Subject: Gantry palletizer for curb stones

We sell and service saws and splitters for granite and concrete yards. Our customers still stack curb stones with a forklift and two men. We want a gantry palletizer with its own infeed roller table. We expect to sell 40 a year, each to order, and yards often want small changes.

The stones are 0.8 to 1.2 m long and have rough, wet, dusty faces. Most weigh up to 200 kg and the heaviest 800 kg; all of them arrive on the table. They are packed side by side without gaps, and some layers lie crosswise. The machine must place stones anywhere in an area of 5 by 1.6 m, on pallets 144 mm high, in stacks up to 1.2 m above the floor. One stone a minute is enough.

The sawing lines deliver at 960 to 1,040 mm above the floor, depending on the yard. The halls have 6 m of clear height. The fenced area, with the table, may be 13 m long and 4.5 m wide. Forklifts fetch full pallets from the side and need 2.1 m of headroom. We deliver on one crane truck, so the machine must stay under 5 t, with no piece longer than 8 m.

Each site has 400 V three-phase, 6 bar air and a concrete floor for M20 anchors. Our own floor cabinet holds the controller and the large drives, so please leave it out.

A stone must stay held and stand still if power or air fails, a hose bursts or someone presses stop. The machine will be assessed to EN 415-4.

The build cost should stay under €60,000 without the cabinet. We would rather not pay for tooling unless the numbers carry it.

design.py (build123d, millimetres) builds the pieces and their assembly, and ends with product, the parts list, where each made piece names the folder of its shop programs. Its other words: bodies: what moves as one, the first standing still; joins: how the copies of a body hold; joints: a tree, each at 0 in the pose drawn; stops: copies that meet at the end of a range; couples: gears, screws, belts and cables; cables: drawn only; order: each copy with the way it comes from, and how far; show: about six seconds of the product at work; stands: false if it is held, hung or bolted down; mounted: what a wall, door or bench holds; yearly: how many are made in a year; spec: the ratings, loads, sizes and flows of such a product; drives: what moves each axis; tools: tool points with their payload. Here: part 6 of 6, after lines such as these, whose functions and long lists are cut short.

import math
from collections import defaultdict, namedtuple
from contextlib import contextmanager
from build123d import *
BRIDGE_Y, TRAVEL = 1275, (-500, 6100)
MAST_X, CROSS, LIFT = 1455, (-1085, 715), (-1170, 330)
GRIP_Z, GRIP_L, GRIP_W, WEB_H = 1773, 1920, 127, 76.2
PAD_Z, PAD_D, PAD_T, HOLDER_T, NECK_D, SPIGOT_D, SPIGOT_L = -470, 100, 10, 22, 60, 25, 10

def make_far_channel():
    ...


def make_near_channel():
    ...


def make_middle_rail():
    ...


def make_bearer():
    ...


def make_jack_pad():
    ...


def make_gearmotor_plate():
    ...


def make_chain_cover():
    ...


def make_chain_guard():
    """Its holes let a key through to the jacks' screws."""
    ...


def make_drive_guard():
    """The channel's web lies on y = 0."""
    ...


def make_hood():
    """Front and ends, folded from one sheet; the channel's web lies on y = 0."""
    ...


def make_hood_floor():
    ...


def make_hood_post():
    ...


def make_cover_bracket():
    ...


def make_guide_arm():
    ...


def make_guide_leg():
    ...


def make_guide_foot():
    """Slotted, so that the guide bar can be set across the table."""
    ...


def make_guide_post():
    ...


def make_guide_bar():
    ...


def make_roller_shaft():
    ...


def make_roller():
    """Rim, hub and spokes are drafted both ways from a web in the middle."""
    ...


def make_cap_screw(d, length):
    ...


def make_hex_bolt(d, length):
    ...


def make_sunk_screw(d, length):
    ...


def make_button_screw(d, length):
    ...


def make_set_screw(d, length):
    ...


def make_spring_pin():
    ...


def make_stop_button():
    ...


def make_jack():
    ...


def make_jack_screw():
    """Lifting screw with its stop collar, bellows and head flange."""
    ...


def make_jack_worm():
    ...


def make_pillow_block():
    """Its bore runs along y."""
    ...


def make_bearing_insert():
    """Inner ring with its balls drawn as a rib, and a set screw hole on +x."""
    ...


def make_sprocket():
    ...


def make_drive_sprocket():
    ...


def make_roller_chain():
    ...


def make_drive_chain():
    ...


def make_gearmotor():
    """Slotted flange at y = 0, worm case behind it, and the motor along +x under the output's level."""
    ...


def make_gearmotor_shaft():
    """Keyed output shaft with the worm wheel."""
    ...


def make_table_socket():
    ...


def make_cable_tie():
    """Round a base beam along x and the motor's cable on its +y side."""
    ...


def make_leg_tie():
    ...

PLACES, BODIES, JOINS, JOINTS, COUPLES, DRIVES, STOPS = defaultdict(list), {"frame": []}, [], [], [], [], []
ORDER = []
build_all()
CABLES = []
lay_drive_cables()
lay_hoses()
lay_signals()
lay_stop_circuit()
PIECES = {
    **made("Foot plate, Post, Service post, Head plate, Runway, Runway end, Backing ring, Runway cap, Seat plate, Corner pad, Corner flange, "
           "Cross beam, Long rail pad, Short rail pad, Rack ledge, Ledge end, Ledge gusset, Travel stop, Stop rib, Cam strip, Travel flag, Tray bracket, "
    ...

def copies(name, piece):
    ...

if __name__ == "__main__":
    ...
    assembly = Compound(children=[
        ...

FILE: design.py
        *copies("Jack worm", make_jack_worm()),  # Jack worm
        *copies("Jack", make_jack()),  # Jack
        *copies("Jack screw", make_jack_screw()),  # Jack screw
        *copies("Table socket", make_table_socket()),  # Table socket
        *copies("Cable tie", make_cable_tie()),  # Cable tie
        *copies("Leg tie", make_leg_tie()),  # Leg tie
        *copies("Near channel", make_near_channel()),  # Near channel
        *copies("Bearer", make_bearer()),  # Bearer
        *copies("Far channel", make_far_channel()),  # Far channel
        *copies("Middle rail", make_middle_rail()),  # Middle rail
        *copies("Jack pad", make_jack_pad()),  # Jack pad
        *copies("Gearmotor plate", make_gearmotor_plate()),  # Gearmotor plate
        *copies("Cover bracket", make_cover_bracket()),  # Cover bracket
        *copies("Chain guard", make_chain_guard()),  # Chain guard
        *copies("Drive guard", make_drive_guard()),  # Drive guard
        *copies("Hood post", make_hood_post()),  # Hood post
        *copies("Guide leg", make_guide_leg()),  # Guide leg
        *copies("Guide arm", make_guide_arm()),  # Guide arm
        *copies("Gearmotor", make_gearmotor()),  # Gearmotor
        *copies("Gearmotor shaft", make_gearmotor_shaft()),  # Gearmotor shaft
        *copies("Drive sprocket", make_drive_sprocket()),  # Drive sprocket
        *copies("Roller shaft", make_roller_shaft()),  # Roller shaft
        *copies("Bearing insert", make_bearing_insert()),  # Bearing insert
        *copies("Pillow block", make_pillow_block()),  # Pillow block
        *copies("Roller", make_roller()),  # Roller
        *copies("Sprocket", make_sprocket()),  # Sprocket
        *copies("Spring pin", make_spring_pin()),  # Spring pin
        *copies("Drive chain", make_drive_chain()),  # Drive chain
        *copies("Roller chain", make_roller_chain()),  # Roller chain
        *copies("Hood floor", make_hood_floor()),  # Hood floor
        *copies("Hood", make_hood()),  # Hood
        *copies("Stop button", make_stop_button()),  # Stop button
        *copies("Chain cover", make_chain_cover()),  # Chain cover
        *copies("Guide foot", make_guide_foot()),  # Guide foot
        *copies("Guide post", make_guide_post()),  # Guide post
        *copies("Guide bar", make_guide_bar()),  # Guide bar
        *copies("Bolt M10x35", make_hex_bolt(10, 35)),  # Bolt M10x35
        *copies("Bolt M12x35", make_hex_bolt(12, 35)),  # Bolt M12x35
        *copies("Bolt M16x30", make_hex_bolt(16, 30)),  # Bolt M16x30
        *copies("Bolt M20x80", make_hex_bolt(20, 80)),  # Bolt M20x80
        *copies("Button screw M6x8", make_button_screw(6, 8)),  # Button screw M6x8
        *copies("Screw M4x6", make_cap_screw(4, 6)),  # Screw M4x6
        *copies("Screw M4x8", make_cap_screw(4, 8)),  # Screw M4x8
        *copies("Screw M5x16", make_cap_screw(5, 16)),  # Screw M5x16
        *copies("Screw M5x30", make_cap_screw(5, 30)),  # Screw M5x30
        *copies("Screw M5x40", make_cap_screw(5, 40)),  # Screw M5x40
        *copies("Screw M5x80", make_cap_screw(5, 80)),  # Screw M5x80
        *copies("Screw M6x12", make_cap_screw(6, 12)),  # Screw M6x12
        *copies("Screw M6x16", make_cap_screw(6, 16)),  # Screw M6x16
        *copies("Screw M6x20", make_cap_screw(6, 20)),  # Screw M6x20
        *copies("Screw M6x30", make_cap_screw(6, 30)),  # Screw M6x30
        *copies("Screw M6x75", make_cap_screw(6, 75)),  # Screw M6x75
        *copies("Screw M8x16", make_cap_screw(8, 16)),  # Screw M8x16
        *copies("Screw M8x20", make_cap_screw(8, 20)),  # Screw M8x20
        *copies("Screw M8x25", make_cap_screw(8, 25)),  # Screw M8x25
        *copies("Screw M8x30", make_cap_screw(8, 30)),  # Screw M8x30
        *copies("Screw M8x35", make_cap_screw(8, 35)),  # Screw M8x35
        *copies("Screw M8x40", make_cap_screw(8, 40)),  # Screw M8x40
        *copies("Screw M10x25", make_cap_screw(10, 25)),  # Screw M10x25
        *copies("Screw M10x30", make_cap_screw(10, 30)),  # Screw M10x30
        *copies("Screw M10x35", make_cap_screw(10, 35)),  # Screw M10x35
        *copies("Screw M10x45", make_cap_screw(10, 45)),  # Screw M10x45
        *copies("Screw M10x50", make_cap_screw(10, 50)),  # Screw M10x50
        *copies("Screw M12x30", make_cap_screw(12, 30)),  # Screw M12x30
        *copies("Screw M12x40", make_cap_screw(12, 40)),  # Screw M12x40
        *copies("Screw M12x45", make_cap_screw(12, 45)),  # Screw M12x45
        *copies("Screw M12x50", make_cap_screw(12, 50)),  # Screw M12x50
        *copies("Screw M16x45", make_cap_screw(16, 45)),  # Screw M16x45
        *copies("Set screw M6x6", make_set_screw(6, 6)),  # Set screw M6x6
        *copies("Set screw M8x10", make_set_screw(8, 10)),  # Set screw M8x10
        *copies("Sunk screw M6x20", make_sunk_screw(6, 20)),  # Sunk screw M6x20
        *copies("Sunk screw M6x35", make_sunk_screw(6, 35)),  # Sunk screw M6x35
        *copies("Sunk screw M10x30", make_sunk_screw(10, 30)),  # Sunk screw M10x30
    ])

product = {
    "name": "Gantry palletizer for curb stones",
    "yearly": 40,
    "pieces": PIECES,
    "bodies": BODIES,
    "joins": JOINS,  # welds are MAG fillets, full butt welds dressed flush at the splices of runways, pads and ledges, and TIG on box and hood
    "joints": JOINTS,
    "stops": STOPS,
    "couples": COUPLES,
    "drives": DRIVES,
    "tools": [{"on": "Beam bottom-1", "at": [MAST_X, BRIDGE_Y, GRIP_Z + PAD_Z], "payload_kg": 800}],  # at a friction of 0.42 the pads grip twice this
    # Rails, all from the floor cabinet (400 V three-phase, 15 kVA), each through a keyed socket of its own on the inlet box:
    #   drive outputs 400 V: travel left, travel right and cross 4.5 A, 11 A peak (M23; 12 mm hybrid cables, 1.5 mm2); lift 13 A, 30 A peak (M40; 16 mm, 4 mm2).
    #     Each hybrid cable also carries its motor's 24 V brake and absolute encoder, from that drive's brake output and feedback input.
    #   230 V 10 A, two stop channels, travel switch and dump valve (M23), and field bus (M12): mains, stop channels and bus go on by the red conduit
    #     to the terminal strip; the breaker feeds the wrist amplifier and the power supply; the bus runs through the bus coupler to the wrist amplifier.
    #   wrist amplifier, 5 A, 15 A peak: wrist motor, brake and encoder by the 11 mm hybrid cable through lift chain and mast.
    #   24 V 5 A from the power supply: safety relay, the wrist amplifier's logic and brake, and the bus coupler, whose inputs read the cross and lift
    #     switches, and pressure switch, stone sensor and both touch sensors (9 mm cable, slip ring).
    #   24 V through the safety relay's contacts: the bus coupler's outputs, which work booster, lock valves, grease pump and lamp.
    #   Every sheathed cable holds both leads, and earth where it carries mains; frame and box are each earthed by a lug with its own screw.
    #   inverter output 400 V 1.6 A: gearmotor, by the table's socket, which also takes the stop channels to the table's two buttons.
    # Air 6 bar: air unit, 10 mm hose, booster. Oil at 6 bar closes the jaws, and at 43 bar grips: 22 mm hose, rotary union, lock valves, both cylinders.
    #   The booster's grip valve gets current only once both touch sensors see the stone at their pads; with one jaw alone on it, the oil stays at 6 bar.
    # Any of the three stop buttons, or the site's gate switch and light curtain at the cabinet, opens both stop channels. That drops the contactors
    #   and dumps the air; the safety relay takes the torque off the wrist and the current off every valve. The brakes close, the jaws stand still,
    #   and the check valves on the cylinders keep the grip, as they do if a hose bursts.
    "cables": CABLES,  # hoses too; the cables to the jaws are coiled, and the gland of the four thin ones has a four-hole seal
    "order": ORDER,
    "show": [
        {"move": {"travel": -400, "lift": -600, "rollers": 180}, "seconds": 0.9},
        {"move": {"jaws": 200}, "seconds": 0.5},
        {"move": {"lift": 150}, "seconds": 0.7},
        {"move": {"travel": 1950, "cross": -500, "wrist": 90, "rollers": 450}, "seconds": 1.6},
        {"move": {"lift": -1000}, "seconds": 1},
        {"move": {"jaws": 0}, "seconds": 0.4},
        {"move": {"lift": 0, "travel": 0, "cross": 0, "wrist": 0, "rollers": 720}, "seconds": 1.6},
    ],
    "stands": False,
    # The site's M20 anchors hold the foot plates; the table only stands on its soles, by its weight
    "mounted": [f"{piece}-{k}" for piece in ("Foot plate", "Leg sole") for k in (1, 2, 3, 4)],
    "spec": {"grams": 3980000, "volts": 400},
}
